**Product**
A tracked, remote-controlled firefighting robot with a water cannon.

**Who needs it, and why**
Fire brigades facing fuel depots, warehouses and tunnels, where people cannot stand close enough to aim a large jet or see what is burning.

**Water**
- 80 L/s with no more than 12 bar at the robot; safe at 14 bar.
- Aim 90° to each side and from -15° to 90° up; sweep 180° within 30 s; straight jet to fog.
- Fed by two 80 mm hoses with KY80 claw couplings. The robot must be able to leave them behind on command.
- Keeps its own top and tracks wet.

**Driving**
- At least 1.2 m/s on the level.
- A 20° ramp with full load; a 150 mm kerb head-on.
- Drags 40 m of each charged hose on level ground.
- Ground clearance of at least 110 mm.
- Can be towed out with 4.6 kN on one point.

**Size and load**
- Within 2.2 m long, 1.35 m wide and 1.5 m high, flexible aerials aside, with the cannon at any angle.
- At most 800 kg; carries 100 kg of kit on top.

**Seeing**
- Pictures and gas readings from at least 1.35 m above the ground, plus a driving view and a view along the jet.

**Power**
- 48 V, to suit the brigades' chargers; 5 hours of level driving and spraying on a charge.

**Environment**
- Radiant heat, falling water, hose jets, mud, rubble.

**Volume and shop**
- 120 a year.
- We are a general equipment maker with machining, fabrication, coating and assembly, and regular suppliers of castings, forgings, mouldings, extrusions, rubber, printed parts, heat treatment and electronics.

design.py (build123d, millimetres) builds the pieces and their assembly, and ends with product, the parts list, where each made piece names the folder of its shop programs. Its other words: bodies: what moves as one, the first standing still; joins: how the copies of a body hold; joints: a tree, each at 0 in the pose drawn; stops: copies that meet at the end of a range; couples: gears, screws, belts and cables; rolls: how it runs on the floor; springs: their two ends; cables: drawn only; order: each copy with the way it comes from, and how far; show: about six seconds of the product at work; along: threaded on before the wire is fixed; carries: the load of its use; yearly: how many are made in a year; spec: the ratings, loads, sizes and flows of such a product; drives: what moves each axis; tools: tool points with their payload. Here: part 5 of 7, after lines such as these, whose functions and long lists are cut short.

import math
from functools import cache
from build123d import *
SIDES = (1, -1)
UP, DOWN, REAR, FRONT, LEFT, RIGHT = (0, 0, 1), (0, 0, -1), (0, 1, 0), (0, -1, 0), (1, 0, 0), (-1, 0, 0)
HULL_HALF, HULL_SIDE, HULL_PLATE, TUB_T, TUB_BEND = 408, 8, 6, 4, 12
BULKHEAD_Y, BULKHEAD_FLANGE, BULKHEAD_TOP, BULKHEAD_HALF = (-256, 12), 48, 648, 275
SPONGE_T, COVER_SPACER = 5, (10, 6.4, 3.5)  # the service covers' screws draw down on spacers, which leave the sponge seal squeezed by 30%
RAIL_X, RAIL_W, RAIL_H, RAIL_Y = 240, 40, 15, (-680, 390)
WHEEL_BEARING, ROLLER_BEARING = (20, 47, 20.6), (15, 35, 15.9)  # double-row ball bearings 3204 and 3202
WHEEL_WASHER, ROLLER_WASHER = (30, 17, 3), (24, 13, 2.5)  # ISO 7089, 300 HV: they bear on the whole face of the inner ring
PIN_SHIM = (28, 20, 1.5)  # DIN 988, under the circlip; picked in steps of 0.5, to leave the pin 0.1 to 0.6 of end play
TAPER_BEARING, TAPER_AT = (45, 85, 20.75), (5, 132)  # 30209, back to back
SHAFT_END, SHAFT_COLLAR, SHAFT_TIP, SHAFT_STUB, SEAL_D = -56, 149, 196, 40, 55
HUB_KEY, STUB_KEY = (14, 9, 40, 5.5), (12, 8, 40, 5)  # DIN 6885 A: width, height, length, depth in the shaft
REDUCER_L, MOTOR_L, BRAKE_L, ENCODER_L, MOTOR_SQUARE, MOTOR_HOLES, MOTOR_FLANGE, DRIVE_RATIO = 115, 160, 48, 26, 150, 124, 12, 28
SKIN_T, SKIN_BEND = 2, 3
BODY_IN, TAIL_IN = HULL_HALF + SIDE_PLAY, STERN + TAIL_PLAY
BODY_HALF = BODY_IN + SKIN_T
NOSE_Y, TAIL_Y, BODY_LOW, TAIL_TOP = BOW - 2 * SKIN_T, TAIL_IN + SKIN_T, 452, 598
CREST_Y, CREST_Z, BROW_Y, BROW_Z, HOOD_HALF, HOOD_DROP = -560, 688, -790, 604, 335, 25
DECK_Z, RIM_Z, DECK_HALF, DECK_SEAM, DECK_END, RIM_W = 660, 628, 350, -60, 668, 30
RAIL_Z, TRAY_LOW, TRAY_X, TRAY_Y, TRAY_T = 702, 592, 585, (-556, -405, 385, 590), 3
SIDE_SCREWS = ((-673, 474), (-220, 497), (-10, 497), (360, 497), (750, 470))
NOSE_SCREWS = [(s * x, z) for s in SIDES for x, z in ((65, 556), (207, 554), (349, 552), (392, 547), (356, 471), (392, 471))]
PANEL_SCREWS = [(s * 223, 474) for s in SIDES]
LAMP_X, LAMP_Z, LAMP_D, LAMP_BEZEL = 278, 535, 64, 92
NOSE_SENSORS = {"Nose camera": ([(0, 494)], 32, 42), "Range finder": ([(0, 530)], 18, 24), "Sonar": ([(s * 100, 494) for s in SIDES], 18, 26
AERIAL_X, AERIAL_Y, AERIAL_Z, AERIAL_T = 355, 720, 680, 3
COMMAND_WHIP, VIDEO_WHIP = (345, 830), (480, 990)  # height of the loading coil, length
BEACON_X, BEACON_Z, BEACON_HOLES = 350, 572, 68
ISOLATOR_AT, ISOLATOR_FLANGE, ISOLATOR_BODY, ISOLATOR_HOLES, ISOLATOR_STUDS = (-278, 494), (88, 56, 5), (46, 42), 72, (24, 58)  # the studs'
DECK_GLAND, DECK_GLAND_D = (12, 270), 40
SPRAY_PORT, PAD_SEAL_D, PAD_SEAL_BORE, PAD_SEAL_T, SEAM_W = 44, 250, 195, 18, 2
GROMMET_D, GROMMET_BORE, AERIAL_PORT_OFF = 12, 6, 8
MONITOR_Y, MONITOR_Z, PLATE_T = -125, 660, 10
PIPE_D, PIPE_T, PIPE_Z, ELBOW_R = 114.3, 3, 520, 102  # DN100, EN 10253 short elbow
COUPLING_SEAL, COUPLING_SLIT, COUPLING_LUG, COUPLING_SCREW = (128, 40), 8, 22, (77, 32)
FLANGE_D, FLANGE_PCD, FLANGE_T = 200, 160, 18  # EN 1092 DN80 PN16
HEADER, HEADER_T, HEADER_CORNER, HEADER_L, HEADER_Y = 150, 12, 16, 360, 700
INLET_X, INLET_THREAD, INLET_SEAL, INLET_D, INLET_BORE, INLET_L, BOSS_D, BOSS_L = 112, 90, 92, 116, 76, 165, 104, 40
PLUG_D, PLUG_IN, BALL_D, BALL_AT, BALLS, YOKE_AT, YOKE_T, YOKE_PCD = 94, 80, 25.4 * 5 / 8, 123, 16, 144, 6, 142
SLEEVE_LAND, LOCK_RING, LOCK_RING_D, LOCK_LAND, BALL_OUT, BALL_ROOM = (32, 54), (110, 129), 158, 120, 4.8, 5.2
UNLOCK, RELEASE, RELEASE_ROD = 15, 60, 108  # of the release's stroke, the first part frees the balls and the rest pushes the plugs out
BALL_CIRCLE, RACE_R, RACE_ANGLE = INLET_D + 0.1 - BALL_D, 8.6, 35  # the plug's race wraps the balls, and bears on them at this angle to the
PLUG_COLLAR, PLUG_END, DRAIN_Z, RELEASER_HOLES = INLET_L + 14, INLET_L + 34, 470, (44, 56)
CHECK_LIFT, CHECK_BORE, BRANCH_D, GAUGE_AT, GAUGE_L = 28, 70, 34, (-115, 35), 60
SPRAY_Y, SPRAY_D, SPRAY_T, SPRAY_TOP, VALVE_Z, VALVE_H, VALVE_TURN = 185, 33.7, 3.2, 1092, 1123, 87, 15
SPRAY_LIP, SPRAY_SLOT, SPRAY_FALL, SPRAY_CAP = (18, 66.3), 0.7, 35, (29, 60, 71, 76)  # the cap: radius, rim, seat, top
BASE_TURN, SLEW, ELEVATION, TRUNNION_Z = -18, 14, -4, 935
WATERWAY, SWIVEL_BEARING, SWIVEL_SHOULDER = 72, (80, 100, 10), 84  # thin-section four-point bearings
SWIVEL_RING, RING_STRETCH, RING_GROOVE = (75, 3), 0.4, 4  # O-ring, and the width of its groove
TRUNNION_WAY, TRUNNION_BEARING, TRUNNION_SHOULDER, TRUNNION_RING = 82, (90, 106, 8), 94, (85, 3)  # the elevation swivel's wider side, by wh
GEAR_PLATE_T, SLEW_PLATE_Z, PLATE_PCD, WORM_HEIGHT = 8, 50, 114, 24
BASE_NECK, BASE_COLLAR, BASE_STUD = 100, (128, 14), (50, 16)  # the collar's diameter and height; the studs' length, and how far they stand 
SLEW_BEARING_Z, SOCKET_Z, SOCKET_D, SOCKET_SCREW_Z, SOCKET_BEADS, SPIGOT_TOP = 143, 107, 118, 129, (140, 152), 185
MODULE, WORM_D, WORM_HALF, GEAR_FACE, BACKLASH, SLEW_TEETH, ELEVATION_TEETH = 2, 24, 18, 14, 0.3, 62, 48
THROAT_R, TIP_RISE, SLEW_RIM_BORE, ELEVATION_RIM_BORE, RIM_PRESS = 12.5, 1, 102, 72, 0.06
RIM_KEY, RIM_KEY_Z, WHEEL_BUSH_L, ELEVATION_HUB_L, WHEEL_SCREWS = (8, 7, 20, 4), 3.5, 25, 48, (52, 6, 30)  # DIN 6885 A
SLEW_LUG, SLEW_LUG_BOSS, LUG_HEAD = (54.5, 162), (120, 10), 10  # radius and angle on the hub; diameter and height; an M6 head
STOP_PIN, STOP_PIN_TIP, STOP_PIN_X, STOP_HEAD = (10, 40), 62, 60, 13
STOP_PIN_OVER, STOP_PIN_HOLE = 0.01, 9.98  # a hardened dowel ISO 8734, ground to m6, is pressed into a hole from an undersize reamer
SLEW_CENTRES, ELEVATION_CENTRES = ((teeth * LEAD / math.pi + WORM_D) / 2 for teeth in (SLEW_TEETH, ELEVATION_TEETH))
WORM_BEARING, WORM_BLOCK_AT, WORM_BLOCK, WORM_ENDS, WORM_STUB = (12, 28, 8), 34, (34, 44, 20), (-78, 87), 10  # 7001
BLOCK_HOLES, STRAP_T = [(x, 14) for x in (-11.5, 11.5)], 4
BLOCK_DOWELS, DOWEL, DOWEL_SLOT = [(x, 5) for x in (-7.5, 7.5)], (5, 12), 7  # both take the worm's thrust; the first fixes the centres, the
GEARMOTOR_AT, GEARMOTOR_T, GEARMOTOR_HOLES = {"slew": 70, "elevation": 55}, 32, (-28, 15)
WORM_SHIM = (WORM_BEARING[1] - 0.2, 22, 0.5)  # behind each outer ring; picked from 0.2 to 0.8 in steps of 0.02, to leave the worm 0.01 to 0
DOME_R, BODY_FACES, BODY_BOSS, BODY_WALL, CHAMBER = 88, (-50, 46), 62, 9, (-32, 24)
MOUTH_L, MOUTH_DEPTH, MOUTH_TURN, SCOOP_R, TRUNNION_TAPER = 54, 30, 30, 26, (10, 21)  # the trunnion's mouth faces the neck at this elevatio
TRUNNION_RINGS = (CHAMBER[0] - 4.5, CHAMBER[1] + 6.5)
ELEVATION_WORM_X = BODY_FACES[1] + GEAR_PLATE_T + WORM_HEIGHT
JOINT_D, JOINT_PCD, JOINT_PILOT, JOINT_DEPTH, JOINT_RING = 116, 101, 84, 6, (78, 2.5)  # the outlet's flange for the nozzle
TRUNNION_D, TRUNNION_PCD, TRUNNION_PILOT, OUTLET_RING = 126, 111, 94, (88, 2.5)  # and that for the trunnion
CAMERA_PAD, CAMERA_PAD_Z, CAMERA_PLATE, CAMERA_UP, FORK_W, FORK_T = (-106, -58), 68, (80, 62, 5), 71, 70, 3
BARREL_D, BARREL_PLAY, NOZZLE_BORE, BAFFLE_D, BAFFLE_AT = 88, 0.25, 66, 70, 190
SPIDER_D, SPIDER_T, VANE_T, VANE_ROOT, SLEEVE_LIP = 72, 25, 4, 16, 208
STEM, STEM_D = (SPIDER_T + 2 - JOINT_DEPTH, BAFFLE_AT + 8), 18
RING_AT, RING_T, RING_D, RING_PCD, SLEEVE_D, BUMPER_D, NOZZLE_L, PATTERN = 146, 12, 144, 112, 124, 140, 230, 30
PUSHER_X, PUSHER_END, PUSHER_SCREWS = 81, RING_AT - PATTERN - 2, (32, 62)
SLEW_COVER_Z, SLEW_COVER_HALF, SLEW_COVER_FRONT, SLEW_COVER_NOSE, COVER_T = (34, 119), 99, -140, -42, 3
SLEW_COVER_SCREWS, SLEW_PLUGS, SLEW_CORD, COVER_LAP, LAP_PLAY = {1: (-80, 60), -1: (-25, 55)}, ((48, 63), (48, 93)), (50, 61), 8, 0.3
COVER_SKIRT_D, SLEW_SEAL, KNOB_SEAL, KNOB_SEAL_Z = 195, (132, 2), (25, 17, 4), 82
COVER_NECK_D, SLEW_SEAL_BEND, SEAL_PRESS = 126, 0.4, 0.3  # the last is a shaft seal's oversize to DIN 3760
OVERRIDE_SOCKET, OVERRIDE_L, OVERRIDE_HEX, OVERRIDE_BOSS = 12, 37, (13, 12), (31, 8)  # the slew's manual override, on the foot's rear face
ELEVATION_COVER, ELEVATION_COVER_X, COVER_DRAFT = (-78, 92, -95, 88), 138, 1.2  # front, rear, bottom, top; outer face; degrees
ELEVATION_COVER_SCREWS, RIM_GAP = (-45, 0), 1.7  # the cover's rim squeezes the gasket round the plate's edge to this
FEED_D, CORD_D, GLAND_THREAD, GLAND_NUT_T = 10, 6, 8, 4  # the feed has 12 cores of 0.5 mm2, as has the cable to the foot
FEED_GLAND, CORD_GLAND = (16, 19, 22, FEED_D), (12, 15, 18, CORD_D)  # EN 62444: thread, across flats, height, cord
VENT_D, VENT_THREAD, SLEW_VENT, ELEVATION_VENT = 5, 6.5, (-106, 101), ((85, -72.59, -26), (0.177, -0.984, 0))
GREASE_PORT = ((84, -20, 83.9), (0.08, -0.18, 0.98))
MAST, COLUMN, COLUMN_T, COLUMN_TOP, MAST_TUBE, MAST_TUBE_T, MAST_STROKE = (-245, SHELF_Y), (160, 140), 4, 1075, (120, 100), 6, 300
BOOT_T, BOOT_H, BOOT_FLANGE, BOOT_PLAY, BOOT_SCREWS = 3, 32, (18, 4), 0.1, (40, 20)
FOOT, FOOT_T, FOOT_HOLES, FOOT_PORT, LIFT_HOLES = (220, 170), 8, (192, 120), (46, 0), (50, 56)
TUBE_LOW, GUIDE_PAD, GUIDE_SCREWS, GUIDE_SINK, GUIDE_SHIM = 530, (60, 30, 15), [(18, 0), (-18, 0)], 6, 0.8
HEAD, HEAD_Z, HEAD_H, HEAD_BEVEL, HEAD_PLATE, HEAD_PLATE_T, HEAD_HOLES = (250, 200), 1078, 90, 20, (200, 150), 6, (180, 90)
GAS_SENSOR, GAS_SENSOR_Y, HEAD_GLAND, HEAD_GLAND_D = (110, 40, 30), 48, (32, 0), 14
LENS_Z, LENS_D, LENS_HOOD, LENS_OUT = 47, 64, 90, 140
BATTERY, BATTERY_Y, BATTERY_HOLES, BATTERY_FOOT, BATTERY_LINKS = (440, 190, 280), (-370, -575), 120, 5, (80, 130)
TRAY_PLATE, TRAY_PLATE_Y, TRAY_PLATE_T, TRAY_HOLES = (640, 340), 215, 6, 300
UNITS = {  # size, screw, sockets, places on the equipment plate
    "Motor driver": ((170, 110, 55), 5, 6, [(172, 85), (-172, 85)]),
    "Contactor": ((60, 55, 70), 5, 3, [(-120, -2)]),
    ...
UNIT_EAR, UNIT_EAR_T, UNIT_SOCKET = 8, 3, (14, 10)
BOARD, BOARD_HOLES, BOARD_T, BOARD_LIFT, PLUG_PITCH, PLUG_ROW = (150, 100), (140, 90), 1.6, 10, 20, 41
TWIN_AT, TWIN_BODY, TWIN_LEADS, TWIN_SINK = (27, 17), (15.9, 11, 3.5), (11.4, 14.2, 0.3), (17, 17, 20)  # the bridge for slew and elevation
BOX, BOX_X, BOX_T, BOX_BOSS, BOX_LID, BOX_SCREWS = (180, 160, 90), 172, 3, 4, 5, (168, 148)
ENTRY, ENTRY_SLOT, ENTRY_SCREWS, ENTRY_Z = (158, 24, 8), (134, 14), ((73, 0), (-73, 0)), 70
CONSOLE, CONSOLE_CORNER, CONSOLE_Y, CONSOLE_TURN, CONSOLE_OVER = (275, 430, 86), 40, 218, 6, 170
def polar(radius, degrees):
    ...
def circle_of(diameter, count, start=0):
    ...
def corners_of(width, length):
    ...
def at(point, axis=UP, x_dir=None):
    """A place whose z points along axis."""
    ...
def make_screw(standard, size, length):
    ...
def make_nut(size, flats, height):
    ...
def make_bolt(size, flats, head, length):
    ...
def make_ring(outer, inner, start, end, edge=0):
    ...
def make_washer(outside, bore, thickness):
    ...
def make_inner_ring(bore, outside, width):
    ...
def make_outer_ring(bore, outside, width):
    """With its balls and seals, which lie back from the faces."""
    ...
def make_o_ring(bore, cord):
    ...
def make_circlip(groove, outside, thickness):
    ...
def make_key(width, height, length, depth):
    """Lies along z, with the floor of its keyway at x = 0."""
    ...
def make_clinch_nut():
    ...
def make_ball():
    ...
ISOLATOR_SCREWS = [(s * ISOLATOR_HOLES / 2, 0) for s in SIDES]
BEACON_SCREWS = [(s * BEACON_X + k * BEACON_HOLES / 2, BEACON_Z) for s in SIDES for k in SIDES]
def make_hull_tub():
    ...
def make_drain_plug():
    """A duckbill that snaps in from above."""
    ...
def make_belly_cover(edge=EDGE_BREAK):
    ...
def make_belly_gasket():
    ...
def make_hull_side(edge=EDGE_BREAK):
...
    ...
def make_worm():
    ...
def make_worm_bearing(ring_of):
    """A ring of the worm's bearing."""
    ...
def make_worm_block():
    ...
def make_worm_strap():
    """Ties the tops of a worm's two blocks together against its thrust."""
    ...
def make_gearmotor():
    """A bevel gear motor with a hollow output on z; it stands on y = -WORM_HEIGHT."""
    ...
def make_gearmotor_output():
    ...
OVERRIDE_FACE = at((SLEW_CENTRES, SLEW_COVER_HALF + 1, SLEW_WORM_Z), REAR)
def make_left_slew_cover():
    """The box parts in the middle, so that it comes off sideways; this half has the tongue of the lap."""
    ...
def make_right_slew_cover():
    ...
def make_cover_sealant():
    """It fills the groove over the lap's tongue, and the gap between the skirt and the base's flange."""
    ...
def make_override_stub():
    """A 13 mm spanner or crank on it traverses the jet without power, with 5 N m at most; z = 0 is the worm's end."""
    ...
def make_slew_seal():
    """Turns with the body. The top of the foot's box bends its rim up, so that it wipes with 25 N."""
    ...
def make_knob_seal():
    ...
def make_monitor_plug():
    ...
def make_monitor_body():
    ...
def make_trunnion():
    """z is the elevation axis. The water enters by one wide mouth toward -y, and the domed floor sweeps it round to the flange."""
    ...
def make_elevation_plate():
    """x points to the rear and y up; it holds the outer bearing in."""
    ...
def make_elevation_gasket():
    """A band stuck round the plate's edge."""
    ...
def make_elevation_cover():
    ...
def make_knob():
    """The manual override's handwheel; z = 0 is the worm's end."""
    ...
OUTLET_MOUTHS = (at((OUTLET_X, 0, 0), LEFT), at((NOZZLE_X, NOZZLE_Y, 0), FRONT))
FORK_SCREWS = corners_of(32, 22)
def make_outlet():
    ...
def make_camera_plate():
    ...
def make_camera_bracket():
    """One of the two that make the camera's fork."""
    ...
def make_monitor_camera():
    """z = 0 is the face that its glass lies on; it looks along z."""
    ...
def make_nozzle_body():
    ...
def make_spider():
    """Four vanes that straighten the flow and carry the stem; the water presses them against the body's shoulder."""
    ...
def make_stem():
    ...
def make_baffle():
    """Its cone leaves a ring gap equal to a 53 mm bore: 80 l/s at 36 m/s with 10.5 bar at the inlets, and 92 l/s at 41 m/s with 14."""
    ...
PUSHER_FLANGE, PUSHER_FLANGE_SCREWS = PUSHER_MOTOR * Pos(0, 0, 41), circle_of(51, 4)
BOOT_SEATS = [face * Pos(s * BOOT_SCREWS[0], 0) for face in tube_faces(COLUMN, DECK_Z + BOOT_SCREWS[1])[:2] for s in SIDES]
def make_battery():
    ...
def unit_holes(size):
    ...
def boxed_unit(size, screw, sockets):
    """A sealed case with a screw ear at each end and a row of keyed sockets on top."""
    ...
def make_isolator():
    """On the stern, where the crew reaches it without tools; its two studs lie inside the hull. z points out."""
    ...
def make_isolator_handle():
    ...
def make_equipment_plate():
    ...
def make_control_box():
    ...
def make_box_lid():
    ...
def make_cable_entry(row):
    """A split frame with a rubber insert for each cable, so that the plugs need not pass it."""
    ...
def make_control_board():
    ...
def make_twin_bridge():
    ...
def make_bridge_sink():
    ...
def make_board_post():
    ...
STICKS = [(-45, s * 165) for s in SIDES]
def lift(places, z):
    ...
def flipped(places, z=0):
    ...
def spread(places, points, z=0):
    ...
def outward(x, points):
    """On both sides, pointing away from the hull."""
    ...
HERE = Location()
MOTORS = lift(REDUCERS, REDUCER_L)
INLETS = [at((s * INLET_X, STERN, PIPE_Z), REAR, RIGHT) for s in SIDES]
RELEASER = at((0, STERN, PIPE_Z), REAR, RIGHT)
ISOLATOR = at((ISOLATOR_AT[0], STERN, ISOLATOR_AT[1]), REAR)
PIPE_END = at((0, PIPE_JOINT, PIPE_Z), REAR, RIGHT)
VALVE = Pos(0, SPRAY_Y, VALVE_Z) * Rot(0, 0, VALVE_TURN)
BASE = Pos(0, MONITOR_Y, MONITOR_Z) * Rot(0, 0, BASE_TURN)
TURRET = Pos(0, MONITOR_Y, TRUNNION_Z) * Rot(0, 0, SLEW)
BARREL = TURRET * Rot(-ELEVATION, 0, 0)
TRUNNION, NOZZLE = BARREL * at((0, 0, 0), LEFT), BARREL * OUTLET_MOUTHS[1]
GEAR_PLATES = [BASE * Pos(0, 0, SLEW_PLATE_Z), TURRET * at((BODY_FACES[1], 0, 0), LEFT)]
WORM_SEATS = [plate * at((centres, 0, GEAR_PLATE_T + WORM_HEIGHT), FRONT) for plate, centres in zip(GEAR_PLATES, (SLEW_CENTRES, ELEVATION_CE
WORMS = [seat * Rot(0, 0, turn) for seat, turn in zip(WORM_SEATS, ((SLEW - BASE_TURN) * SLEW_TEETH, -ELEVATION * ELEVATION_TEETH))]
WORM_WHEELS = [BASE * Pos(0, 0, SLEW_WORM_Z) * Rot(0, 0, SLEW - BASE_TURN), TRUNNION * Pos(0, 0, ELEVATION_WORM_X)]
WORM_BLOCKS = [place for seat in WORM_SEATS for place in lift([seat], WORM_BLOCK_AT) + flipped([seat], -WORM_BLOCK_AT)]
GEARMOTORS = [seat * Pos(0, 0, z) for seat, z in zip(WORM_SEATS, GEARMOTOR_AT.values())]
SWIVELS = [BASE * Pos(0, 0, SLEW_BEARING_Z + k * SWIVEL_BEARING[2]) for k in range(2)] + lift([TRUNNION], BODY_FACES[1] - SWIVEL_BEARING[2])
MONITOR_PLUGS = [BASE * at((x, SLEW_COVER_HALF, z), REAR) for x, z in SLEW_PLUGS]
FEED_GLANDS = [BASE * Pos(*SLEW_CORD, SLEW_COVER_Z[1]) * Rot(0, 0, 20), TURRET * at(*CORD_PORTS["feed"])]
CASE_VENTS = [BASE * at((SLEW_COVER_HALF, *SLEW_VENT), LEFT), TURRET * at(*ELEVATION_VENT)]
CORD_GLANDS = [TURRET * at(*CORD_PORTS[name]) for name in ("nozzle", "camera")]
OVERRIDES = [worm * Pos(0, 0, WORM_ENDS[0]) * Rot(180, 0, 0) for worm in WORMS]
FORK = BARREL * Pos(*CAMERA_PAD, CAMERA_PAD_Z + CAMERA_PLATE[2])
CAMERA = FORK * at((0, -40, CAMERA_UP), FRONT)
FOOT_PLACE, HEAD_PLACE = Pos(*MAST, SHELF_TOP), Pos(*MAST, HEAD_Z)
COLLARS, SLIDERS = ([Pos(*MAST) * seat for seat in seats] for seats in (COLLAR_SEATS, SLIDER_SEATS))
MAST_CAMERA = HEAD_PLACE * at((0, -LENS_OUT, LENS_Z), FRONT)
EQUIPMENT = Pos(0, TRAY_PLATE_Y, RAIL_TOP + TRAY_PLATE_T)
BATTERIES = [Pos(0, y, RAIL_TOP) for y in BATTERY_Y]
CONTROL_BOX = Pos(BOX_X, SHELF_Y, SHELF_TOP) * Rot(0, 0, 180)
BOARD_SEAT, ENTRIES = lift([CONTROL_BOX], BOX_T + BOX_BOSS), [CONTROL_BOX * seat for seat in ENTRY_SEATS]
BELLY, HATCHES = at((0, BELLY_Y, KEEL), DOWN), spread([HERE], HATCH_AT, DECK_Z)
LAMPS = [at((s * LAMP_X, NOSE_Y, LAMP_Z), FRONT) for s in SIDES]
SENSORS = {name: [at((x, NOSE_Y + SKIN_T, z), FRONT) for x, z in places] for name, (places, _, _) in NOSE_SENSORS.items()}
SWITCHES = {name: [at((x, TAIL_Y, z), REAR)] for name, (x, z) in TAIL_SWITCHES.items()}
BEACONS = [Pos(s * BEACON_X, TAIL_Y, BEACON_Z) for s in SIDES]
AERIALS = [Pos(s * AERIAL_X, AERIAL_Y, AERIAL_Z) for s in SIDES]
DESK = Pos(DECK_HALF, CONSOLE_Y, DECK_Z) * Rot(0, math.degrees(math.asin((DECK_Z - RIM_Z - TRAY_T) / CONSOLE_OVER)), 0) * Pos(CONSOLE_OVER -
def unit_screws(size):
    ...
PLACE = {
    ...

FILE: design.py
    "Motor screw": spread(MOTORS, corners_of(MOTOR_HOLES, MOTOR_HOLES), MOTOR_FLANGE),

    "Battery": BATTERIES, "Battery screw": spread(BATTERIES, corners_of(2 * RAIL_X, BATTERY_HOLES), BATTERY_FOOT),
    "Equipment plate": lift([EQUIPMENT], -TRAY_PLATE_T), "Equipment screw": spread([EQUIPMENT], corners_of(2 * RAIL_X, TRAY_HOLES)),
    **{name: spread([EQUIPMENT], places) for name, (*_, places) in UNITS.items()}, "Large unit screw": unit_screws(5), "Small unit screw": unit_screws(4),
    "Control board": lift(BOARD_SEAT, BOARD_LIFT), "Board post": spread(BOARD_SEAT, corners_of(*BOARD_HOLES)), "Board screw": spread(BOARD_SEAT, corners_of(*BOARD_HOLES), BOARD_LIFT + BOARD_T),
    "Twin bridge": spread(BOARD_SEAT, [TWIN_AT], BOARD_LIFT + BOARD_T), "Bridge heat sink": spread(BOARD_SEAT, [TWIN_AT], BOARD_LIFT + BOARD_T + TWIN_BODY[2]),
    "Control box": [CONTROL_BOX], "Box screw": spread([CONTROL_BOX], unit_holes(BOX), UNIT_EAR_T), "Box lid": lift([CONTROL_BOX], BOX[2]), "Lid screw": spread([CONTROL_BOX], corners_of(*BOX_SCREWS), BOX[2] + BOX_LID),
    "Rear cable entry": ENTRIES[:1], "Front cable entry": ENTRIES[1:], "Entry screw": spread(ENTRIES, ENTRY_SCREWS, ENTRY[2]),

    "Monitor plate": [Pos(0, MONITOR_Y, BULKHEAD_TOP)], "Beam screw": spread([HERE], BEAM_SCREWS, BULKHEAD_TOP + PLATE_T), "Riser flange": [BASE],
    "Elbow": [Pos(0, MONITOR_Y, PIPE_Z + ELBOW_R)], "Main pipe": [Pos(0, 0, PIPE_Z)], **{name: [PIPE_END] for name in ("Pipe coupling", "Coupling sleeve", "Header stub")}, "Coupling screw": [PIPE_END * seat for seat in COUPLING_SEATS],
    "Pressure sensor": [at((GAUGE_AT[0], HEADER_Y - HEADER / 2, PIPE_Z + GAUGE_AT[1]), FRONT)], "Header": [Pos(0, HEADER_Y, PIPE_Z)], "Header cap": outward(HEADER_L / 2, [(HEADER_Y, PIPE_Z)]),
    "Drain valve": [at((0, HEADER_Y + HEADER / 2, DRAIN_Z), REAR, UP)], "Inlet boss": INLETS, "Inlet body": INLETS, "Inlet O-ring": lift(INLETS, -10),
    "Check valve body": lift(INLETS, 4.5 - TUB_T - BOSS_L), "Check valve disc": lift(INLETS, 4.5 - TUB_T - BOSS_L),
    "Locking ball": [inlet * at((x, y, BALL_AT), (x, y, 0), UP) for inlet in INLETS for x, y in circle_of(BALL_CIRCLE, BALLS, 15)],
    "Release sleeve": INLETS, "Lock ring": INLETS, "Hose plug": INLETS, "Hose coupling": lift(INLETS, PLUG_END), "Plug O-ring": lift(INLETS, INLET_L - PLUG_IN + 9.5),
    "Lock ring screw": spread(INLETS, LOCK_RING_SCREWS, LOCK_RING[1]), "Sleeve spring": spread(INLETS, YOKE_SCREWS, LOCK_RING[0]),
    "Release yoke": lift([RELEASER], YOKE_AT), "Yoke screw": spread(INLETS, YOKE_SCREWS, YOKE_AT + YOKE_T), "Yoke washer": lift([RELEASER], YOKE_AT + YOKE_T),
    "Release actuator": [RELEASER], "Release rod": lift([RELEASER], YOKE_AT), "Release rod screw": lift([RELEASER], YOKE_AT + YOKE_T + 1.6), "Release actuator screw": spread([RELEASER], corners_of(*RELEASER_HOLES), 6),
    "Spray pipe": [Pos(0, SPRAY_Y, PIPE_Z + PIPE_D / 2 - 8)], "Spray union": [Pos(0, SPRAY_Y, SPRAY_TOP) * Rot(0, 0, 40)],
    "Spray valve": [VALVE], "Valve coil": [VALVE], "Valve cap": [VALVE * at((109, 0, 40), LEFT)], "Spray head": lift([VALVE], VALVE_H),
    "Coil screw": [VALVE * at((90, -28, 40), FRONT)], "Coil nut": [VALVE * at((88, 0, 0), DOWN)], "Spray cap": lift([VALVE], VALVE_H), "Spray cap screw": lift([VALVE], VALVE_H + SPRAY_CAP[3]),

    **{name: [HERE] for name in ("Hood", "Nose", "Sensor panel", "Left side", "Right side", "Hood back", "Rear rail", "Tail", "Front deck", "Rear deck", "Left rail", "Right rail")},
    **{name: [Pos(s * (BODY_IN - SKIN_T / 2) - SKIN_T / 2, 0, 0) for s in SIDES] for name in ("Front baffle", "Rear baffle")},
    "Deck ledge": [Pos(0, CREST_Y + SKIN_T, DECK_Z - SKIN_T), Pos(0, DECK_END, DECK_Z - SKIN_T) * Rot(0, 0, 180)],
    "Aerial bracket": [Pos(s * AERIAL_X, DECK_END + SKIN_T, AERIAL_Z) for s in SIDES],
    "Tray floor": [Pos(0, 0, RIM_Z), Pos(0, 0, RIM_Z + TRAY_T) * Rot(0, 180, 0)], "Tray end": [Pos(0, TRAY_Y[0] + 4 - TRAY_T / 2, 0) * Rot(0, 0, turn) for turn in (0, 180)],
    "Body shim": outward(HULL_HALF, SIDE_SCREWS), "Tail nut": [at((x, TAIL_IN, z), FRONT) for x, z in BEACON_SCREWS],
    "Pad seal": [Pos(0, MONITOR_Y, 0)], "Spray grommet": [Pos(0, SPRAY_Y, DECK_Z)],
    "Seam seal": [Pos(0, DECK_SEAM, 0) * Rot(0, 0, turn) for turn in (0, 180)], "End seal": [Pos(0, y, 0) for y in (CREST_Y + SKIN_T + SEAM_W / 2, DECK_END - SEAM_W / 2)],
    "Clinch nut": flipped(spread([HERE], RIM_SCREWS, RIM_Z - 2 * SKIN_T) + spread([HERE], DECK_SCREWS[4:], DECK_Z - 2 * SKIN_T) + spread(HATCHES, HATCH_SCREWS, -SKIN_T)),
    "Hatch gasket": HATCHES, "Hatch spacer": spread(HATCHES, HATCH_SCREWS), "Deck hatch": lift(HATCHES, COVER_SPACER[2]), "Hatch screw": spread(HATCHES, HATCH_SCREWS, COVER_SPACER[2] + SKIN_T),
    "Tray screw": spread([HERE], RIM_SCREWS, RIM_Z + TRAY_T), "Deck screw": spread([HERE], DECK_SCREWS, DECK_Z),
    "Body screw": outward(BODY_HALF, SIDE_SCREWS), "Nose screw": [at((x, NOSE_Y, z), FRONT) for x, z in NOSE_SCREWS] + [at((x, NOSE_Y + SKIN_T, z), FRONT) for x, z in PANEL_SCREWS],
    "Deck gland": [Pos(*DECK_GLAND, DECK_Z)], "Gland nut": flipped([Pos(*DECK_GLAND, DECK_Z)], -SKIN_T), "Tail grommet": spread([TAIL_SLOPE.location], AERIAL_PORTS),
    "Lamp": LAMPS, "Lamp glass": LAMPS, "Lamp nut": flipped(LAMPS, -2 * SKIN_T),
    **SENSORS, **{f"{name} glass": places for name, places in SENSORS.items()}, **{f"{name} nut": flipped(places, -SKIN_T) for name, places in SENSORS.items()},
    **SWITCHES, "Switch nut": flipped([places[0] for places in SWITCHES.values()], -SKIN_T),
    "Isolator": [ISOLATOR], "Isolator handle": [ISOLATOR], "Isolator screw": spread([ISOLATOR], ISOLATOR_SCREWS, ISOLATOR_FLANGE[2]),
    "Beacon cup": BEACONS, "Beacon dome": spread(BEACONS, [(0, 36)], 60), "Beacon screw": [beacon * at((k * BEACON_HOLES / 2, 4, 0), REAR) for beacon in BEACONS for k in SIDES],
    "Command aerial": AERIALS[:1], "Video aerial": AERIALS[1:], "Aerial nut": flipped(AERIALS, -AERIAL_T),

    "Monitor base": [BASE], "Base screw": spread([BASE], circle_of(FLANGE_PCD, 8, 22.5), FLANGE_T + BASE_STUD[1]), "Base nut": spread([BASE], circle_of(FLANGE_PCD, 8, 22.5), FLANGE_T),
    "Joint O-ring": lift([BASE, NOZZLE], 1 - JOINT_DEPTH), "Outlet O-ring": lift([BARREL * OUTLET_MOUTHS[0]], 1 - JOINT_DEPTH),
    "Slew plate": GEAR_PLATES[:1], "Elevation plate": GEAR_PLATES[1:], "Gear plate screw": spread(GEAR_PLATES, circle_of(PLATE_PCD, 4, 45), GEAR_PLATE_T),
    "Slew wheel": WORM_WHEELS[:1], "Slew hub": WORM_WHEELS[:1], "Elevation wheel": WORM_WHEELS[1:], "Elevation hub": WORM_WHEELS[1:],
    "Rim key": [wheel * rim_key(bore) for wheel, bore in zip(WORM_WHEELS, (SLEW_RIM_BORE, ELEVATION_RIM_BORE))],
    "Elevation wheel screw": spread([TRUNNION], circle_of(*WHEEL_SCREWS), BODY_FACES[1] + ELEVATION_HUB_L),
    "Slew stop": spread(GEAR_PLATES[:1], SLEW_STOPS, GEAR_PLATE_T), "Elevation stop": spread(GEAR_PLATES[1:], ELEVATION_STOPS, GEAR_PLATE_T), "Stop pin": [TRUNNION * at((STOP_PIN[1] - STOP_PIN_TIP, 0, STOP_PIN_X), RIGHT)],
    "Slew lug": [WORM_WHEELS[0] * at((*polar(*SLEW_LUG), -GEAR_FACE / 2 - SLEW_LUG_BOSS[1]), DOWN)],
    "Block dowel": [place * at((x, -WORM_HEIGHT - GEAR_PLATE_T, z), REAR) for place in WORM_BLOCKS for x, z in BLOCK_DOWELS],
    "Slew seal": lift([BASE], SLEW_COVER_Z[1] - SLEW_SEAL_BEND), "Knob seal": [TURRET * Pos(ELEVATION_WORM_X, ELEVATION_CENTRES, KNOB_SEAL_Z)], "Grease plug": [TURRET * at(*GREASE_PORT)],
    "Swivel bearing inner": SWIVELS, "Swivel bearing outer": SWIVELS, "Swivel circlip": lift([BASE], SLEW_BEARING_Z + 2 * SWIVEL_BEARING[2]),
    "Swivel O-ring": lift([BASE], SPIGOT_TOP - 8) + lift([TRUNNION], TRUNNION_RINGS[1]), "Trunnion O-ring": lift([TRUNNION], TRUNNION_RINGS[0]),
    "Trunnion bearing inner": lift([TRUNNION], BODY_FACES[0]), "Trunnion bearing outer": lift([TRUNNION], BODY_FACES[0]),
    "Worm": WORMS, "Worm block": WORM_BLOCKS, "Worm bearing inner": WORM_BLOCKS, "Worm bearing outer": WORM_BLOCKS, "Worm shim": lift(WORM_BLOCKS, WORM_BEARING[2]),
    "Worm strap": [seat * at((0, WORM_BLOCK[1] - WORM_HEIGHT, 0), REAR) for seat in WORM_SEATS],
    "Worm block screw": [place * at((x, WORM_BLOCK[1] - WORM_HEIGHT + STRAP_T, z), REAR) for place in WORM_BLOCKS for x, z in BLOCK_HOLES],
    "Gearmotor": GEARMOTORS, "Gearmotor output": [worm * Pos(0, 0, z) for worm, z in zip(WORMS, GEARMOTOR_AT.values())],
    "Gearmotor screw": [place * at((x, 20, GEARMOTOR_T / 2), REAR) for place in GEARMOTORS for x in GEARMOTOR_HOLES],

    "Feed gland": FEED_GLANDS, "Feed gland nut": flipped(FEED_GLANDS, -COVER_T), "Cord gland": CORD_GLANDS, "Cord gland nut": flipped(CORD_GLANDS[:1], -COVER_T - 0.6) + flipped(CORD_GLANDS[1:], -COVER_T),
    "Case vent": CASE_VENTS, "Vent nut": flipped(CASE_VENTS[:1], -COVER_T) + flipped(CASE_VENTS[1:], -COVER_T - 0.15), "Cover sealant": [BASE], "Elevation gasket": GEAR_PLATES[1:],
    "Override stub": OVERRIDES[:1], "Override screw": lift(OVERRIDES[:1], OVERRIDE_L), "Override seal": lift([BASE * OVERRIDE_FACE], -KNOB_SEAL[2]),
    "Left slew cover": [BASE], "Right slew cover": [BASE], "Elevation cover": [TURRET], "Monitor plug": MONITOR_PLUGS, "Monitor plug nut": flipped(MONITOR_PLUGS, -COVER_T),
    "Cover screw": [BASE * at((s * SLEW_COVER_HALF, y, SLEW_PLATE_Z + GEAR_PLATE_T / 2), (s, 0, 0)) for s in SIDES for y in SLEW_COVER_SCREWS[s]]
                   + [TURRET * at((BODY_FACES[1] + GEAR_PLATE_T / 2, y, z), (0, s, 0)) for y, s in zip(ELEVATION_COVER, (-1, 1)) for z in ELEVATION_COVER_SCREWS],
    "Monitor body": [TURRET], "Socket screw": [TURRET * Plane((x * SOCKET_D / 2, y * SOCKET_D / 2, SOCKET_SCREW_Z + MONITOR_Z - TRUNNION_Z), z_dir=(x, y, 0)).location for x, y in SOCKET_SCREWS],
    "Knob": OVERRIDES[1:], "Knob screw": flipped(WORMS[1:], WORM_ENDS[0] - 8),
    "Trunnion": [TRUNNION * Rot(0, 0, MOUTH_TURN)], "Trunnion screw": spread([TRUNNION], circle_of(TRUNNION_PCD, 4, 45), BODY_FACES[0] - 1), "Outlet": [BARREL],
    "Camera plate": lift([FORK], -CAMERA_PLATE[2]), "Camera bracket": [FORK, FORK * Rot(0, 0, 180)], "Fork screw": spread([FORK], FORK_SCREWS, FORK_T),
    "Camera screw": [FORK * at((s * (FORK_W / 2 + FORK_T), 0, CAMERA_UP), (s, 0, 0)) for s in SIDES],
    "Monitor camera": [CAMERA], "Monitor camera glass": [CAMERA],
    **{name: [NOZZLE] for name in ("Nozzle body", "Stem", "Baffle", "Pattern sleeve", "Bumper", "Pattern actuator")},
    "Nozzle screw": spread([NOZZLE], circle_of(JOINT_PCD, 4, 45), 10), "Spider": lift([NOZZLE], STEM[0] - SPIDER_T), "Stem screw": flipped([NOZZLE], STEM[0] - SPIDER_T),
    "Baffle screw": lift([NOZZLE], NOZZLE_L + 10), "Sleeve O-ring": lift([NOZZLE], BAFFLE_AT - 18), "Sleeve ring": lift([NOZZLE], RING_AT),
    "Sleeve ring screw": flipped(spread([NOZZLE], circle_of(RING_PCD, 4, 45), RING_AT)), "Pattern rod": spread([NOZZLE], [(PUSHER_X, 0)], RING_AT),
    "Pattern rod screw": spread([NOZZLE], [(PUSHER_X, 0)], RING_AT + RING_T), "Pattern actuator screw": [NOZZLE * at((54, 0, z), LEFT) for z in PUSHER_SCREWS],
    "Pattern motor screw": spread([NOZZLE * PUSHER_FLANGE], PUSHER_FLANGE_SCREWS),

    "Mast foot": [FOOT_PLACE], "Mast column": [Pos(*MAST, 0)], "Mast tube": [Pos(*MAST, 0)], "Foot screw": spread([FOOT_PLACE], corners_of(*FOOT_HOLES), FOOT_T), "Foot grommet": spread([FOOT_PLACE], [FOOT_PORT], FOOT_T),
    "Mast actuator": lift([FOOT_PLACE], FOOT_T), "Mast actuator screw": flipped(spread([FOOT_PLACE], corners_of(*LIFT_HOLES))), "Mast rod": [HEAD_PLACE], "Mast rod screw": lift([HEAD_PLACE], HEAD_PLATE_T),
    "Mast collar": lift(COLLARS, -COLUMN_T - GUIDE_SHIM - GUIDE_PAD[2]), "Collar screw": spread(COLLARS, GUIDE_SCREWS), "Guide shim": lift(COLLARS, -COLUMN_T - GUIDE_SHIM) + SLIDERS,
    "Mast slider": lift(SLIDERS, GUIDE_SHIM), "Slider screw": spread(SLIDERS, GUIDE_SCREWS, GUIDE_SHIM + GUIDE_PAD[2] - GUIDE_SINK),
    "Mast wiper": [Pos(*MAST, COLUMN_TOP)], "Mast boot": [Pos(*MAST, DECK_Z)], "Boot screw": lift([Pos(*MAST) * seat for seat in BOOT_SEATS], BOOT_T),
    "Head plate": [HEAD_PLACE], "Head grommet": spread([HEAD_PLACE], [HEAD_GLAND], HEAD_PLATE_T), "Head": [HEAD_PLACE], "Head screw": flipped(spread([HEAD_PLACE], corners_of(*HEAD_HOLES))),
    "Gas sensor": spread([HEAD_PLACE], [(0, GAS_SENSOR_Y)], HEAD_PLATE_T), "Gas sensor screw": spread([HEAD_PLACE * Pos(0, GAS_SENSOR_Y)], unit_holes(GAS_SENSOR), HEAD_PLATE_T + UNIT_EAR_T),
    "Mast camera": [MAST_CAMERA], "Mast camera glass": [MAST_CAMERA], "Mast camera screw": [MAST_CAMERA * at((s * (LENS_HOOD / 2 - 5), 0, -8), (s, 0, 0)) for s in SIDES],

    "Console case": [DESK], "Console guard": [DESK], "Console strap": [DESK], **{name: lift([DESK], CONSOLE[2] - 2) for name in ("Console screen", "Console screen bed")}, "Console stick": spread([DESK], STICKS, CONSOLE[2]),
    "Console key": spread([DESK], [(108, 24 * k - 72) for k in range(6)] + [(18 + 42 * k, s * y) for s in SIDES for k in range(3) for y in (140, 175)], CONSOLE[2]),
    "Console stop": spread([DESK], [(-108, 80)], CONSOLE[2]), "Console aerial": [DESK * at((3 - CONSOLE[0] / 2, y, 62), RIGHT) for y in (-120, 20, 65)],
}


def copies(piece, shape):
    return [place * shape for place in PLACE[piece]]


if __name__ == "__main__":
    assembly = Compound(children=[
        *copies("Hull tub", make_hull_tub()),  # Hull tub
        *copies("Hull side", make_hull_side()),  # Hull side
        *copies("Bulkhead", make_bulkhead()),  # Bulkhead
        *copies("Stringer", make_stringer()),  # Stringer
        *copies("Mast shelf", make_mast_shelf()),  # Mast shelf
        *copies("Floor rail", make_floor_rail()),  # Floor rail
        *copies("Ballast bar", make_ballast_bar()),  # Ballast bar
        *copies("Tow beam", make_tow_beam()),  # Tow beam
        *copies("Tow eye", make_tow_eye()),  # Tow eye
        *copies("Tow eye plate", make_end_plate()),  # Tow eye plate
        *copies("Tow eye nut", make_nut(16, 24, 14.8)),  # Tow eye nut
        *copies("Hull nut", make_clinch_nut()),  # Hull nut
        *copies("Drain plug", make_drain_plug()),  # Drain plug
        *copies("Belly gasket", make_belly_gasket()),  # Belly gasket
        *copies("Belly spacer", make_washer(*COVER_SPACER)),  # Belly spacer
        *copies("Belly cover", make_belly_cover()),  # Belly cover
        *copies("Belly screw", make_screw("ISO7380", 6, 20)),  # Belly screw
        *copies("Frame inner plate", make_frame_inner_plate()),  # Frame inner plate
        *copies("Frame outer plate", make_frame_outer_plate()),  # Frame outer plate
        *copies("Frame top", make_frame_top()),  # Frame top
        *copies("Tension plate", make_tension_plate()),  # Tension plate
        *copies("Frame spacer", make_frame_spacer()),  # Frame spacer
        *copies("Rebound pin", make_rebound_pin()),  # Rebound pin
        *copies("Backing plate", make_end_plate()),  # Backing plate
        *copies("Frame bolt", make_screw("ISO4762", 16, 40)),  # Frame bolt
        *copies("Skirt post", make_skirt_post()),  # Skirt post
        *copies("Skirt", make_skirt()),  # Skirt
        *copies("Skirt screw", make_screw("ISO7380", 6, 14)),  # Skirt screw
        *copies("Tension block", make_tension_block()),  # Tension block
        *copies("Tension rod", make_bolt(16, 24, 10, 90)),  # Tension rod
        *copies("Tension nut", make_nut(16, 24, 14.8)),  # Tension nut
        *copies("Wheel arm", make_wheel_arm()),  # Wheel arm
        *copies("Arm bush", make_arm_bush()),  # Arm bush
        *copies("Arm pin", make_arm_pin()),  # Arm pin
        *copies("Pin shim", make_washer(*PIN_SHIM)),  # Pin shim
        *copies("Pin circlip", make_circlip(19, 25, 1.2)),  # Pin circlip
        *copies("Ball stud", make_ball_stud()),  # Ball stud
        *copies("Spring seat", make_spring_seat()),  # Spring seat
        *copies("Spring guide", make_spring_guide()),  # Spring guide
        *copies("Spring", make_spring()),  # Spring
        *copies("Bump stop", make_bump_stop()),  # Bump stop
        *copies("Wheel axle", make_wheel_axle()),  # Wheel axle
        *copies("Idler axle", make_idler_axle()),  # Idler axle
        *copies("Roller axle", make_roller_axle()),  # Roller axle
        *copies("Road wheel", make_road_wheel()),  # Road wheel
        *copies("Tyre", make_tyre()),  # Tyre
        *copies("Idler", make_idler()),  # Idler
        *copies("Roller", make_roller()),  # Roller
        *copies("Wheel bearing inner", make_inner_ring(*WHEEL_BEARING)),  # Wheel bearing inner
        *copies("Wheel bearing outer", make_outer_ring(*WHEEL_BEARING)),  # Wheel bearing outer
        *copies("Wheel washer", make_washer(*WHEEL_WASHER)),  # Wheel washer
        *copies("Wheel nut", make_nut(16, 24, 14.8)),  # Wheel nut
        *copies("Wheel cap", make_wheel_cap()),  # Wheel cap
        *copies("Wheel cap screw", make_screw("ISO10642", 5, 25)),  # Wheel cap screw
        *copies("Roller bearing inner", make_inner_ring(*ROLLER_BEARING)),  # Roller bearing inner
        *copies("Roller bearing outer", make_outer_ring(*ROLLER_BEARING)),  # Roller bearing outer
        *copies("Roller washer", make_washer(*ROLLER_WASHER)),  # Roller washer
        *copies("Roller nut", make_nut(12, 18, 10.8)),  # Roller nut
        *copies("Roller cap", make_roller_cap()),  # Roller cap
        *copies("Roller cap screw", make_screw("ISO10642", 5, 16)),  # Roller cap screw
        *copies("Track", make_track()),  # Track
        *copies("Bearing housing", make_bearing_housing()),  # Bearing housing
        *copies("Housing O-ring", make_o_ring(107, 2)),  # Housing O-ring
        *copies("Housing screw", make_screw("ISO4762", 10, 35)),  # Housing screw
        *copies("Taper cup", make_taper_roller_bearing_outer_ring()),  # Taper cup
        *copies("Taper cone", make_taper_roller_bearing_inner_ring()),  # Taper cone
        *copies("Shaft seal", make_ring(TAPER_BEARING[1], SEAL_D, 0, 8)),  # Shaft seal
        *copies("Drive shaft", make_drive_shaft()),  # Drive shaft
        *copies("Shaft lock nut", make_lock_nut()),  # Shaft lock nut
        *copies("Hub key", make_key(*HUB_KEY)),  # Hub key
        *copies("Reducer key", make_key(*STUB_KEY)),  # Reducer key
        *copies("Sprocket hub", make_sprocket_hub()),  # Sprocket hub
        *copies("Sprocket", make_sprocket()),  # Sprocket
        *copies("Sprocket screw", make_screw("ISO4762", 10, 30)),  # Sprocket screw
        *copies("End plate", make_end_plate()),  # End plate
        *copies("End plate screw", make_screw("ISO4762", 16, 35)),  # End plate screw
        *copies("Reducer housing", make_reducer_housing()),  # Reducer housing
        *copies("Reducer output", make_reducer_output()),  # Reducer output
        *copies("Reducer input", make_reducer_input()),  # Reducer input
        *copies("Motor housing", make_motor_housing()),  # Motor housing
        *copies("Motor stator", make_motor_stator()),  # Motor stator
        *copies("Motor rotor", make_motor_rotor()),  # Motor rotor
        *copies("Motor brake", make_motor_brake()),  # Motor brake
        *copies("Motor encoder", make_motor_encoder()),  # Motor encoder
        *copies("Motor screw", make_screw("ISO4762", 10, 25)),  # Motor screw
        *copies("Battery", make_battery()),  # Battery
        *copies("Battery screw", make_screw("ISO4762", 8, 16)),  # Battery screw
        *copies("Equipment plate", make_equipment_plate()),  # Equipment plate
        *copies("Equipment screw", make_screw("ISO4762", 8, 16)),  # Equipment screw
        *copies("Motor driver", boxed_unit(*UNITS["Motor driver"][:3])),  # Motor driver
        *copies("Contactor", boxed_unit(*UNITS["Contactor"][:3])),  # Contactor
        *copies("Isolator", make_isolator()),  # Isolator
        *copies("Isolator handle", make_isolator_handle()),  # Isolator handle
        *copies("Isolator screw", make_screw("ISO4762", 6, 16)),  # Isolator screw
        *copies("Charge diode", boxed_unit(*UNITS["Charge diode"][:3])),  # Charge diode
        *copies("Main fuse", boxed_unit(*UNITS["Main fuse"][:3])),  # Main fuse
        *copies("Converter fuse", boxed_unit(*UNITS["Converter fuse"][:3])),  # Converter fuse
        *copies("Charge fuse", boxed_unit(*UNITS["Charge fuse"][:3])),  # Charge fuse
        *copies("Converter", boxed_unit(*UNITS["Converter"][:3])),  # Converter
        *copies("Command radio", boxed_unit(*UNITS["Command radio"][:3])),  # Command radio
        *copies("Video radio", boxed_unit(*UNITS["Video radio"][:3])),  # Video radio
        *copies("Computer", boxed_unit(*UNITS["Computer"][:3])),  # Computer
        *copies("Tilt sensor", boxed_unit(*UNITS["Tilt sensor"][:3])),  # Tilt sensor
        *copies("Large unit screw", make_screw("ISO4762", 5, 8)),  # Large unit screw
        *copies("Small unit screw", make_screw("ISO4762", 4, 8)),  # Small unit screw
        *copies("Control board", make_control_board()),  # Control board
        *copies("Twin bridge", make_twin_bridge()),  # Twin bridge
        *copies("Bridge heat sink", make_bridge_sink()),  # Bridge heat sink
        *copies("Board post", make_board_post()),  # Board post
        *copies("Board screw", make_screw("ISO4762", 3, 6)),  # Board screw
        *copies("Control box", make_control_box()),  # Control box
        *copies("Box lid", make_box_lid()),  # Box lid
        *copies("Box screw", make_screw("ISO4762", 5, 10)),  # Box screw
        *copies("Lid screw", make_screw("ISO4762", 4, 12)),  # Lid screw
        *copies("Rear cable entry", make_cable_entry(-1)),  # Rear cable entry
        *copies("Front cable entry", make_cable_entry(1)),  # Front cable entry
        *copies("Entry screw", make_screw("ISO4762", 4, 12)),  # Entry screw
        *copies("Monitor plate", make_monitor_plate()),  # Monitor plate
        *copies("Beam screw", make_screw("ISO10642", 6, 16)),  # Beam screw
        *copies("Riser flange", make_riser_flange()),  # Riser flange
        *copies("Elbow", make_elbow()),  # Elbow
        *copies("Main pipe", make_main_pipe()),  # Main pipe
        *copies("Pipe coupling", make_pipe_coupling()),  # Pipe coupling
        *copies("Coupling sleeve", make_ring(COUPLING_SEAL[0], PIPE_D - 2, -COUPLING_SEAL[1] / 2, COUPLING_SEAL[1] / 2)),  # Coupling sleeve
        *copies("Coupling screw", make_screw("ISO4762", 10, 45)),  # Coupling screw
        *copies("Header", make_header()),  # Header
        *copies("Header stub", make_header_stub()),  # Header stub
        *copies("Header cap", make_header_cap()),  # Header cap
        *copies("Drain valve", make_drain_valve()),  # Drain valve
        *copies("Pressure sensor", make_pressure_sensor()),  # Pressure sensor
        *copies("Inlet boss", make_inlet_boss()),  # Inlet boss
        *copies("Inlet body", make_inlet_body()),  # Inlet body
        *copies("Inlet O-ring", make_o_ring(87, 3)),  # Inlet O-ring
        *copies("Check valve body", make_check_valve_body()),  # Check valve body
        *copies("Check valve disc", make_check_valve_disc()),  # Check valve disc
        *copies("Locking ball", make_ball()),  # Locking ball
        *copies("Release sleeve", make_release_sleeve()),  # Release sleeve
        *copies("Lock ring", make_lock_ring()),  # Lock ring
        *copies("Lock ring screw", make_screw("ISO10642", 5, 30)),  # Lock ring screw
        *copies("Sleeve spring", make_sleeve_spring()),  # Sleeve spring
        *copies("Hose plug", make_hose_plug()),  # Hose plug
        *copies("Hose coupling", make_hose_coupling()),  # Hose coupling
        *copies("Plug O-ring", make_o_ring(85, 3)),  # Plug O-ring
        *copies("Release yoke", make_release_yoke()),  # Release yoke
        *copies("Yoke screw", make_shoulder_screw()),  # Yoke screw
        *copies("Yoke washer", make_ring(16, 8.4, 0, 1.6)),  # Yoke washer
        *copies("Release actuator", make_release_actuator()),  # Release actuator
        *copies("Release rod", push_rod(16, RELEASE_ROD, 8)),  # Release rod
        *copies("Release rod screw", make_screw("ISO4762", 8, 20)),  # Release rod screw
        *copies("Release actuator screw", make_screw("ISO4762", 6, 16)),  # Release actuator screw
        *copies("Spray pipe", make_spray_pipe()),  # Spray pipe
        *copies("Spray union", make_spray_union()),  # Spray union
        *copies("Spray valve", make_spray_valve()),  # Spray valve
        *copies("Valve coil", make_valve_coil()),  # Valve coil
        *copies("Valve cap", make_valve_cap()),  # Valve cap
        *copies("Coil nut", make_coil_nut()),  # Coil nut
        *copies("Coil screw", make_screw("ISO7380", 4, 6)),  # Coil screw
        *copies("Spray head", make_spray_head()),  # Spray head
        *copies("Spray cap", make_spray_cap()),  # Spray cap
        *copies("Spray cap screw", make_screw("ISO10642", 6, 16)),  # Spray cap screw
        *copies("Hood", make_hood()),  # Hood
        *copies("Nose", make_nose()),  # Nose
        *copies("Sensor panel", make_sensor_panel()),  # Sensor panel
        *copies("Left side", make_left_side()),  # Left side
        *copies("Right side", make_right_side()),  # Right side
        *copies("Front baffle", make_front_baffle()),  # Front baffle
        *copies("Rear baffle", make_rear_baffle()),  # Rear baffle
        *copies("Hood back", make_hood_back()),  # Hood back
        *copies("Rear rail", make_rear_rail()),  # Rear rail
        *copies("Deck ledge", make_deck_ledge()),  # Deck ledge
        *copies("Tail", make_tail()),  # Tail
        *copies("Aerial bracket", make_aerial_bracket()),  # Aerial bracket
        *copies("Front deck", make_front_deck()),  # Front deck
        *copies("Rear deck", make_rear_deck()),  # Rear deck
        *copies("Left rail", make_left_rail()),  # Left rail
        *copies("Right rail", make_right_rail()),  # Right rail
        *copies("Tray floor", make_tray_floor()),  # Tray floor
        *copies("Tray end", make_tray_end()),  # Tray end
        *copies("Body shim", make_body_shim()),  # Body shim
        *copies("Clinch nut", make_clinch_nut()),  # Clinch nut
        *copies("Tail nut", make_clinch_nut()),  # Tail nut
        *copies("Tray screw", make_screw("ISO7380", 6, 12)),  # Tray screw
        *copies("Deck screw", make_screw("ISO7380", 6, 10)),  # Deck screw
        *copies("Body screw", make_screw("ISO7380", 6, 10)),  # Body screw
        *copies("Nose screw", make_screw("ISO7380", 6, 14)),  # Nose screw
        *copies("Hatch gasket", make_hatch_gasket()),  # Hatch gasket
        *copies("Hatch spacer", make_washer(*COVER_SPACER)),  # Hatch spacer
        *copies("Deck hatch", make_deck_hatch()),  # Deck hatch
        *copies("Hatch screw", make_screw("ISO7380", 6, 14)),  # Hatch screw
        *copies("Pad seal", make_pad_seal()),  # Pad seal
        *copies("Spray grommet", make_grommet(SPRAY_PORT, SPRAY_D, SKIN_T)),  # Spray grommet
        *copies("Seam seal", make_seam_seal()),  # Seam seal
        *copies("End seal", make_end_seal()),  # End seal
        *copies("Deck gland", make_deck_gland()),  # Deck gland
        *copies("Gland nut", make_nut(DECK_GLAND_D, 46, 5)),  # Gland nut
        *copies("Tail grommet", make_grommet(GROMMET_D, GROMMET_BORE, SKIN_T)),  # Tail grommet
        *copies("Lamp", barrel_sensor(LAMP_D, LAMP_BEZEL, 50)),  # Lamp
        *copies("Lamp glass", lens(LAMP_BEZEL, 3)),  # Lamp glass
        *copies("Lamp nut", make_nut(LAMP_D, 72, 7)),  # Lamp nut
        *copies("Nose camera", barrel_sensor(*NOSE_SENSORS["Nose camera"][1:], 55)),  # Nose camera
        *copies("Nose camera glass", lens(NOSE_SENSORS["Nose camera"][2])),  # Nose camera glass
        *copies("Nose camera nut", make_nut(32, 36, 5)),  # Nose camera nut
        *copies("Range finder", barrel_sensor(*NOSE_SENSORS["Range finder"][1:], 50)),  # Range finder
        *copies("Range finder glass", lens(NOSE_SENSORS["Range finder"][2])),  # Range finder glass
        *copies("Range finder nut", make_nut(18, 24, 4)),  # Range finder nut
        *copies("Sonar", barrel_sensor(*NOSE_SENSORS["Sonar"][1:], 50)),  # Sonar
        *copies("Sonar glass", lens(NOSE_SENSORS["Sonar"][2])),  # Sonar glass
        *copies("Sonar nut", make_nut(18, 24, 4)),  # Sonar nut
        *copies("Stop button", panel_unit(20, 40, 32, 40)),  # Stop button
        *copies("Key switch", panel_unit(24, 20, 24, 40)),  # Key switch
        *copies("Charging socket", panel_unit(26, 30, 28, 25)),  # Charging socket
        *copies("Switch nut", make_nut(22, 27, 5)),  # Switch nut
        *copies("Beacon cup", make_beacon_cup()),  # Beacon cup
        *copies("Beacon dome", make_beacon_dome()),  # Beacon dome
        *copies("Beacon screw", make_screw("ISO4762", 6, 12)),  # Beacon screw
        *copies("Command aerial", whip(*COMMAND_WHIP)),  # Command aerial
        *copies("Video aerial", whip(*VIDEO_WHIP)),  # Video aerial
        *copies("Aerial nut", make_nut(16, 20, 4)),  # Aerial nut
        *copies("Monitor base", make_monitor_base()),  # Monitor base
        *copies("Base screw", make_ring(16, 0, -BASE_STUD[0], 0, 1)),  # Base screw
        *copies("Base nut", make_nut(16, 24, 14.8)),  # Base nut
        *copies("Joint O-ring", make_o_ring(*JOINT_RING)),  # Joint O-ring
        *copies("Slew plate", make_slew_plate()),  # Slew plate
        *copies("Elevation plate", make_elevation_plate()),  # Elevation plate
        *copies("Gear plate screw", make_screw("ISO10642", 6, 16)),  # Gear plate screw
        *copies("Slew wheel", make_worm_wheel(SLEW_TEETH, SLEW_RIM_BORE)),  # Slew wheel
        *copies("Slew hub", make_slew_hub()),  # Slew hub
        *copies("Elevation wheel", make_worm_wheel(ELEVATION_TEETH, ELEVATION_RIM_BORE)),  # Elevation wheel
        *copies("Elevation hub", make_elevation_hub()),  # Elevation hub
        *copies("Rim key", make_key(*RIM_KEY)),  # Rim key
        *copies("Elevation wheel screw", make_screw("ISO4762", 8, 60)),  # Elevation wheel screw
        *copies("Slew stop", make_screw("ISO4762", 6, 20)),  # Slew stop
        *copies("Slew lug", make_screw("ISO4762", 6, 8)),  # Slew lug
        *copies("Elevation stop", make_screw("ISO4762", 8, 16)),  # Elevation stop
        *copies("Stop pin", make_ring(STOP_PIN[0] + STOP_PIN_OVER, 0, 0, STOP_PIN[1], 0.5)),  # Stop pin
        *copies("Swivel bearing inner", make_inner_ring(*SWIVEL_BEARING)),  # Swivel bearing inner
        *copies("Swivel bearing outer", make_outer_ring(*SWIVEL_BEARING)),  # Swivel bearing outer
        *copies("Swivel circlip", make_circlip(76.5, 86, 2.5)),  # Swivel circlip
        *copies("Swivel O-ring", make_o_ring(*SWIVEL_RING)),  # Swivel O-ring
        *copies("Trunnion bearing inner", make_inner_ring(*TRUNNION_BEARING)),  # Trunnion bearing inner
        *copies("Trunnion bearing outer", make_outer_ring(*TRUNNION_BEARING)),  # Trunnion bearing outer
        *copies("Trunnion O-ring", make_o_ring(*TRUNNION_RING)),  # Trunnion O-ring
        *copies("Outlet O-ring", make_o_ring(*OUTLET_RING)),  # Outlet O-ring
        *copies("Worm", make_worm()),  # Worm
        *copies("Worm block", make_worm_block()),  # Worm block
        *copies("Block dowel", make_ring(DOWEL[0], 0, 0, DOWEL[1], 0.3)),  # Block dowel
        *copies("Worm bearing inner", make_worm_bearing(make_inner_ring)),  # Worm bearing inner
        *copies("Worm bearing outer", make_worm_bearing(make_outer_ring)),  # Worm bearing outer

        *copies("Worm shim", make_washer(*WORM_SHIM)),  # Worm shim
        *copies("Worm strap", make_worm_strap()),  # Worm strap
        *copies("Worm block screw", make_screw("ISO4762", 5, 55)),  # Worm block screw
        *copies("Gearmotor", make_gearmotor()),  # Gearmotor
        *copies("Gearmotor output", make_gearmotor_output()),  # Gearmotor output
        *copies("Gearmotor screw", make_screw("ISO4762", 4, 50)),  # Gearmotor screw
        *copies("Left slew cover", make_left_slew_cover()),  # Left slew cover
        *copies("Right slew cover", make_right_slew_cover()),  # Right slew cover
        *copies("Slew seal", make_slew_seal()),  # Slew seal
        *copies("Cover sealant", make_cover_sealant()),  # Cover sealant
        *copies("Override stub", make_override_stub()),  # Override stub
        *copies("Override screw", make_screw("ISO4762", 4, 45)),  # Override screw
        *copies("Override seal", make_knob_seal()),  # Override seal
        *copies("Feed gland", make_cable_gland(*FEED_GLAND)),  # Feed gland
        *copies("Feed gland nut", make_nut(*FEED_GLAND[:2], GLAND_NUT_T)),  # Feed gland nut
        *copies("Cord gland", make_cable_gland(*CORD_GLAND)),  # Cord gland
        *copies("Cord gland nut", make_nut(*CORD_GLAND[:2], GLAND_NUT_T)),  # Cord gland nut
        *copies("Case vent", make_case_vent()),  # Case vent
        *copies("Vent nut", make_nut(VENT_D, 8, 2.5)),  # Vent nut
        *copies("Elevation gasket", make_elevation_gasket()),  # Elevation gasket
        *copies("Elevation cover", make_elevation_cover()),  # Elevation cover
        *copies("Knob seal", make_knob_seal()),  # Knob seal
        *copies("Grease plug", make_blind_plug(GROMMET_D, COVER_T)),  # Grease plug
        *copies("Monitor plug", make_monitor_plug()),  # Monitor plug
        *copies("Monitor plug nut", make_nut(16, 20, 4)),  # Monitor plug nut
        *copies("Cover screw", make_screw("ISO7380", 4, 12)),  # Cover screw
        *copies("Monitor body", make_monitor_body()),  # Monitor body
        *copies("Socket screw", make_screw("ISO10642", 6, 16)),  # Socket screw
        *copies("Knob", make_knob()),  # Knob
        *copies("Knob screw", make_screw("ISO4762", 4, 16)),  # Knob screw
        *copies("Trunnion", make_trunnion()),  # Trunnion
        *copies("Trunnion screw", make_screw("ISO10642", 6, 16)),  # Trunnion screw
        *copies("Outlet", make_outlet()),  # Outlet
        *copies("Camera plate", make_camera_plate()),  # Camera plate
        *copies("Camera bracket", make_camera_bracket()),  # Camera bracket
        *copies("Fork screw", make_screw("ISO7380", 6, 18)),  # Fork screw
        *copies("Camera screw", make_screw("ISO7380", 6, 12)),  # Camera screw
        *copies("Monitor camera", make_monitor_camera()),  # Monitor camera
        *copies("Monitor camera glass", lens(70, 8)),  # Monitor camera glass
        *copies("Nozzle body", make_nozzle_body()),  # Nozzle body
        *copies("Nozzle screw", make_screw("ISO4762", 6, 18)),  # Nozzle screw
        *copies("Spider", make_spider()),  # Spider
        *copies("Stem", make_stem()),  # Stem
        *copies("Stem screw", make_screw("ISO4762", 10, 40)),  # Stem screw
        *copies("Baffle", make_baffle()),  # Baffle
        *copies("Baffle screw", make_screw("ISO4762", 8, 60)),  # Baffle screw
        *copies("Sleeve O-ring", make_o_ring(83, 3)),  # Sleeve O-ring
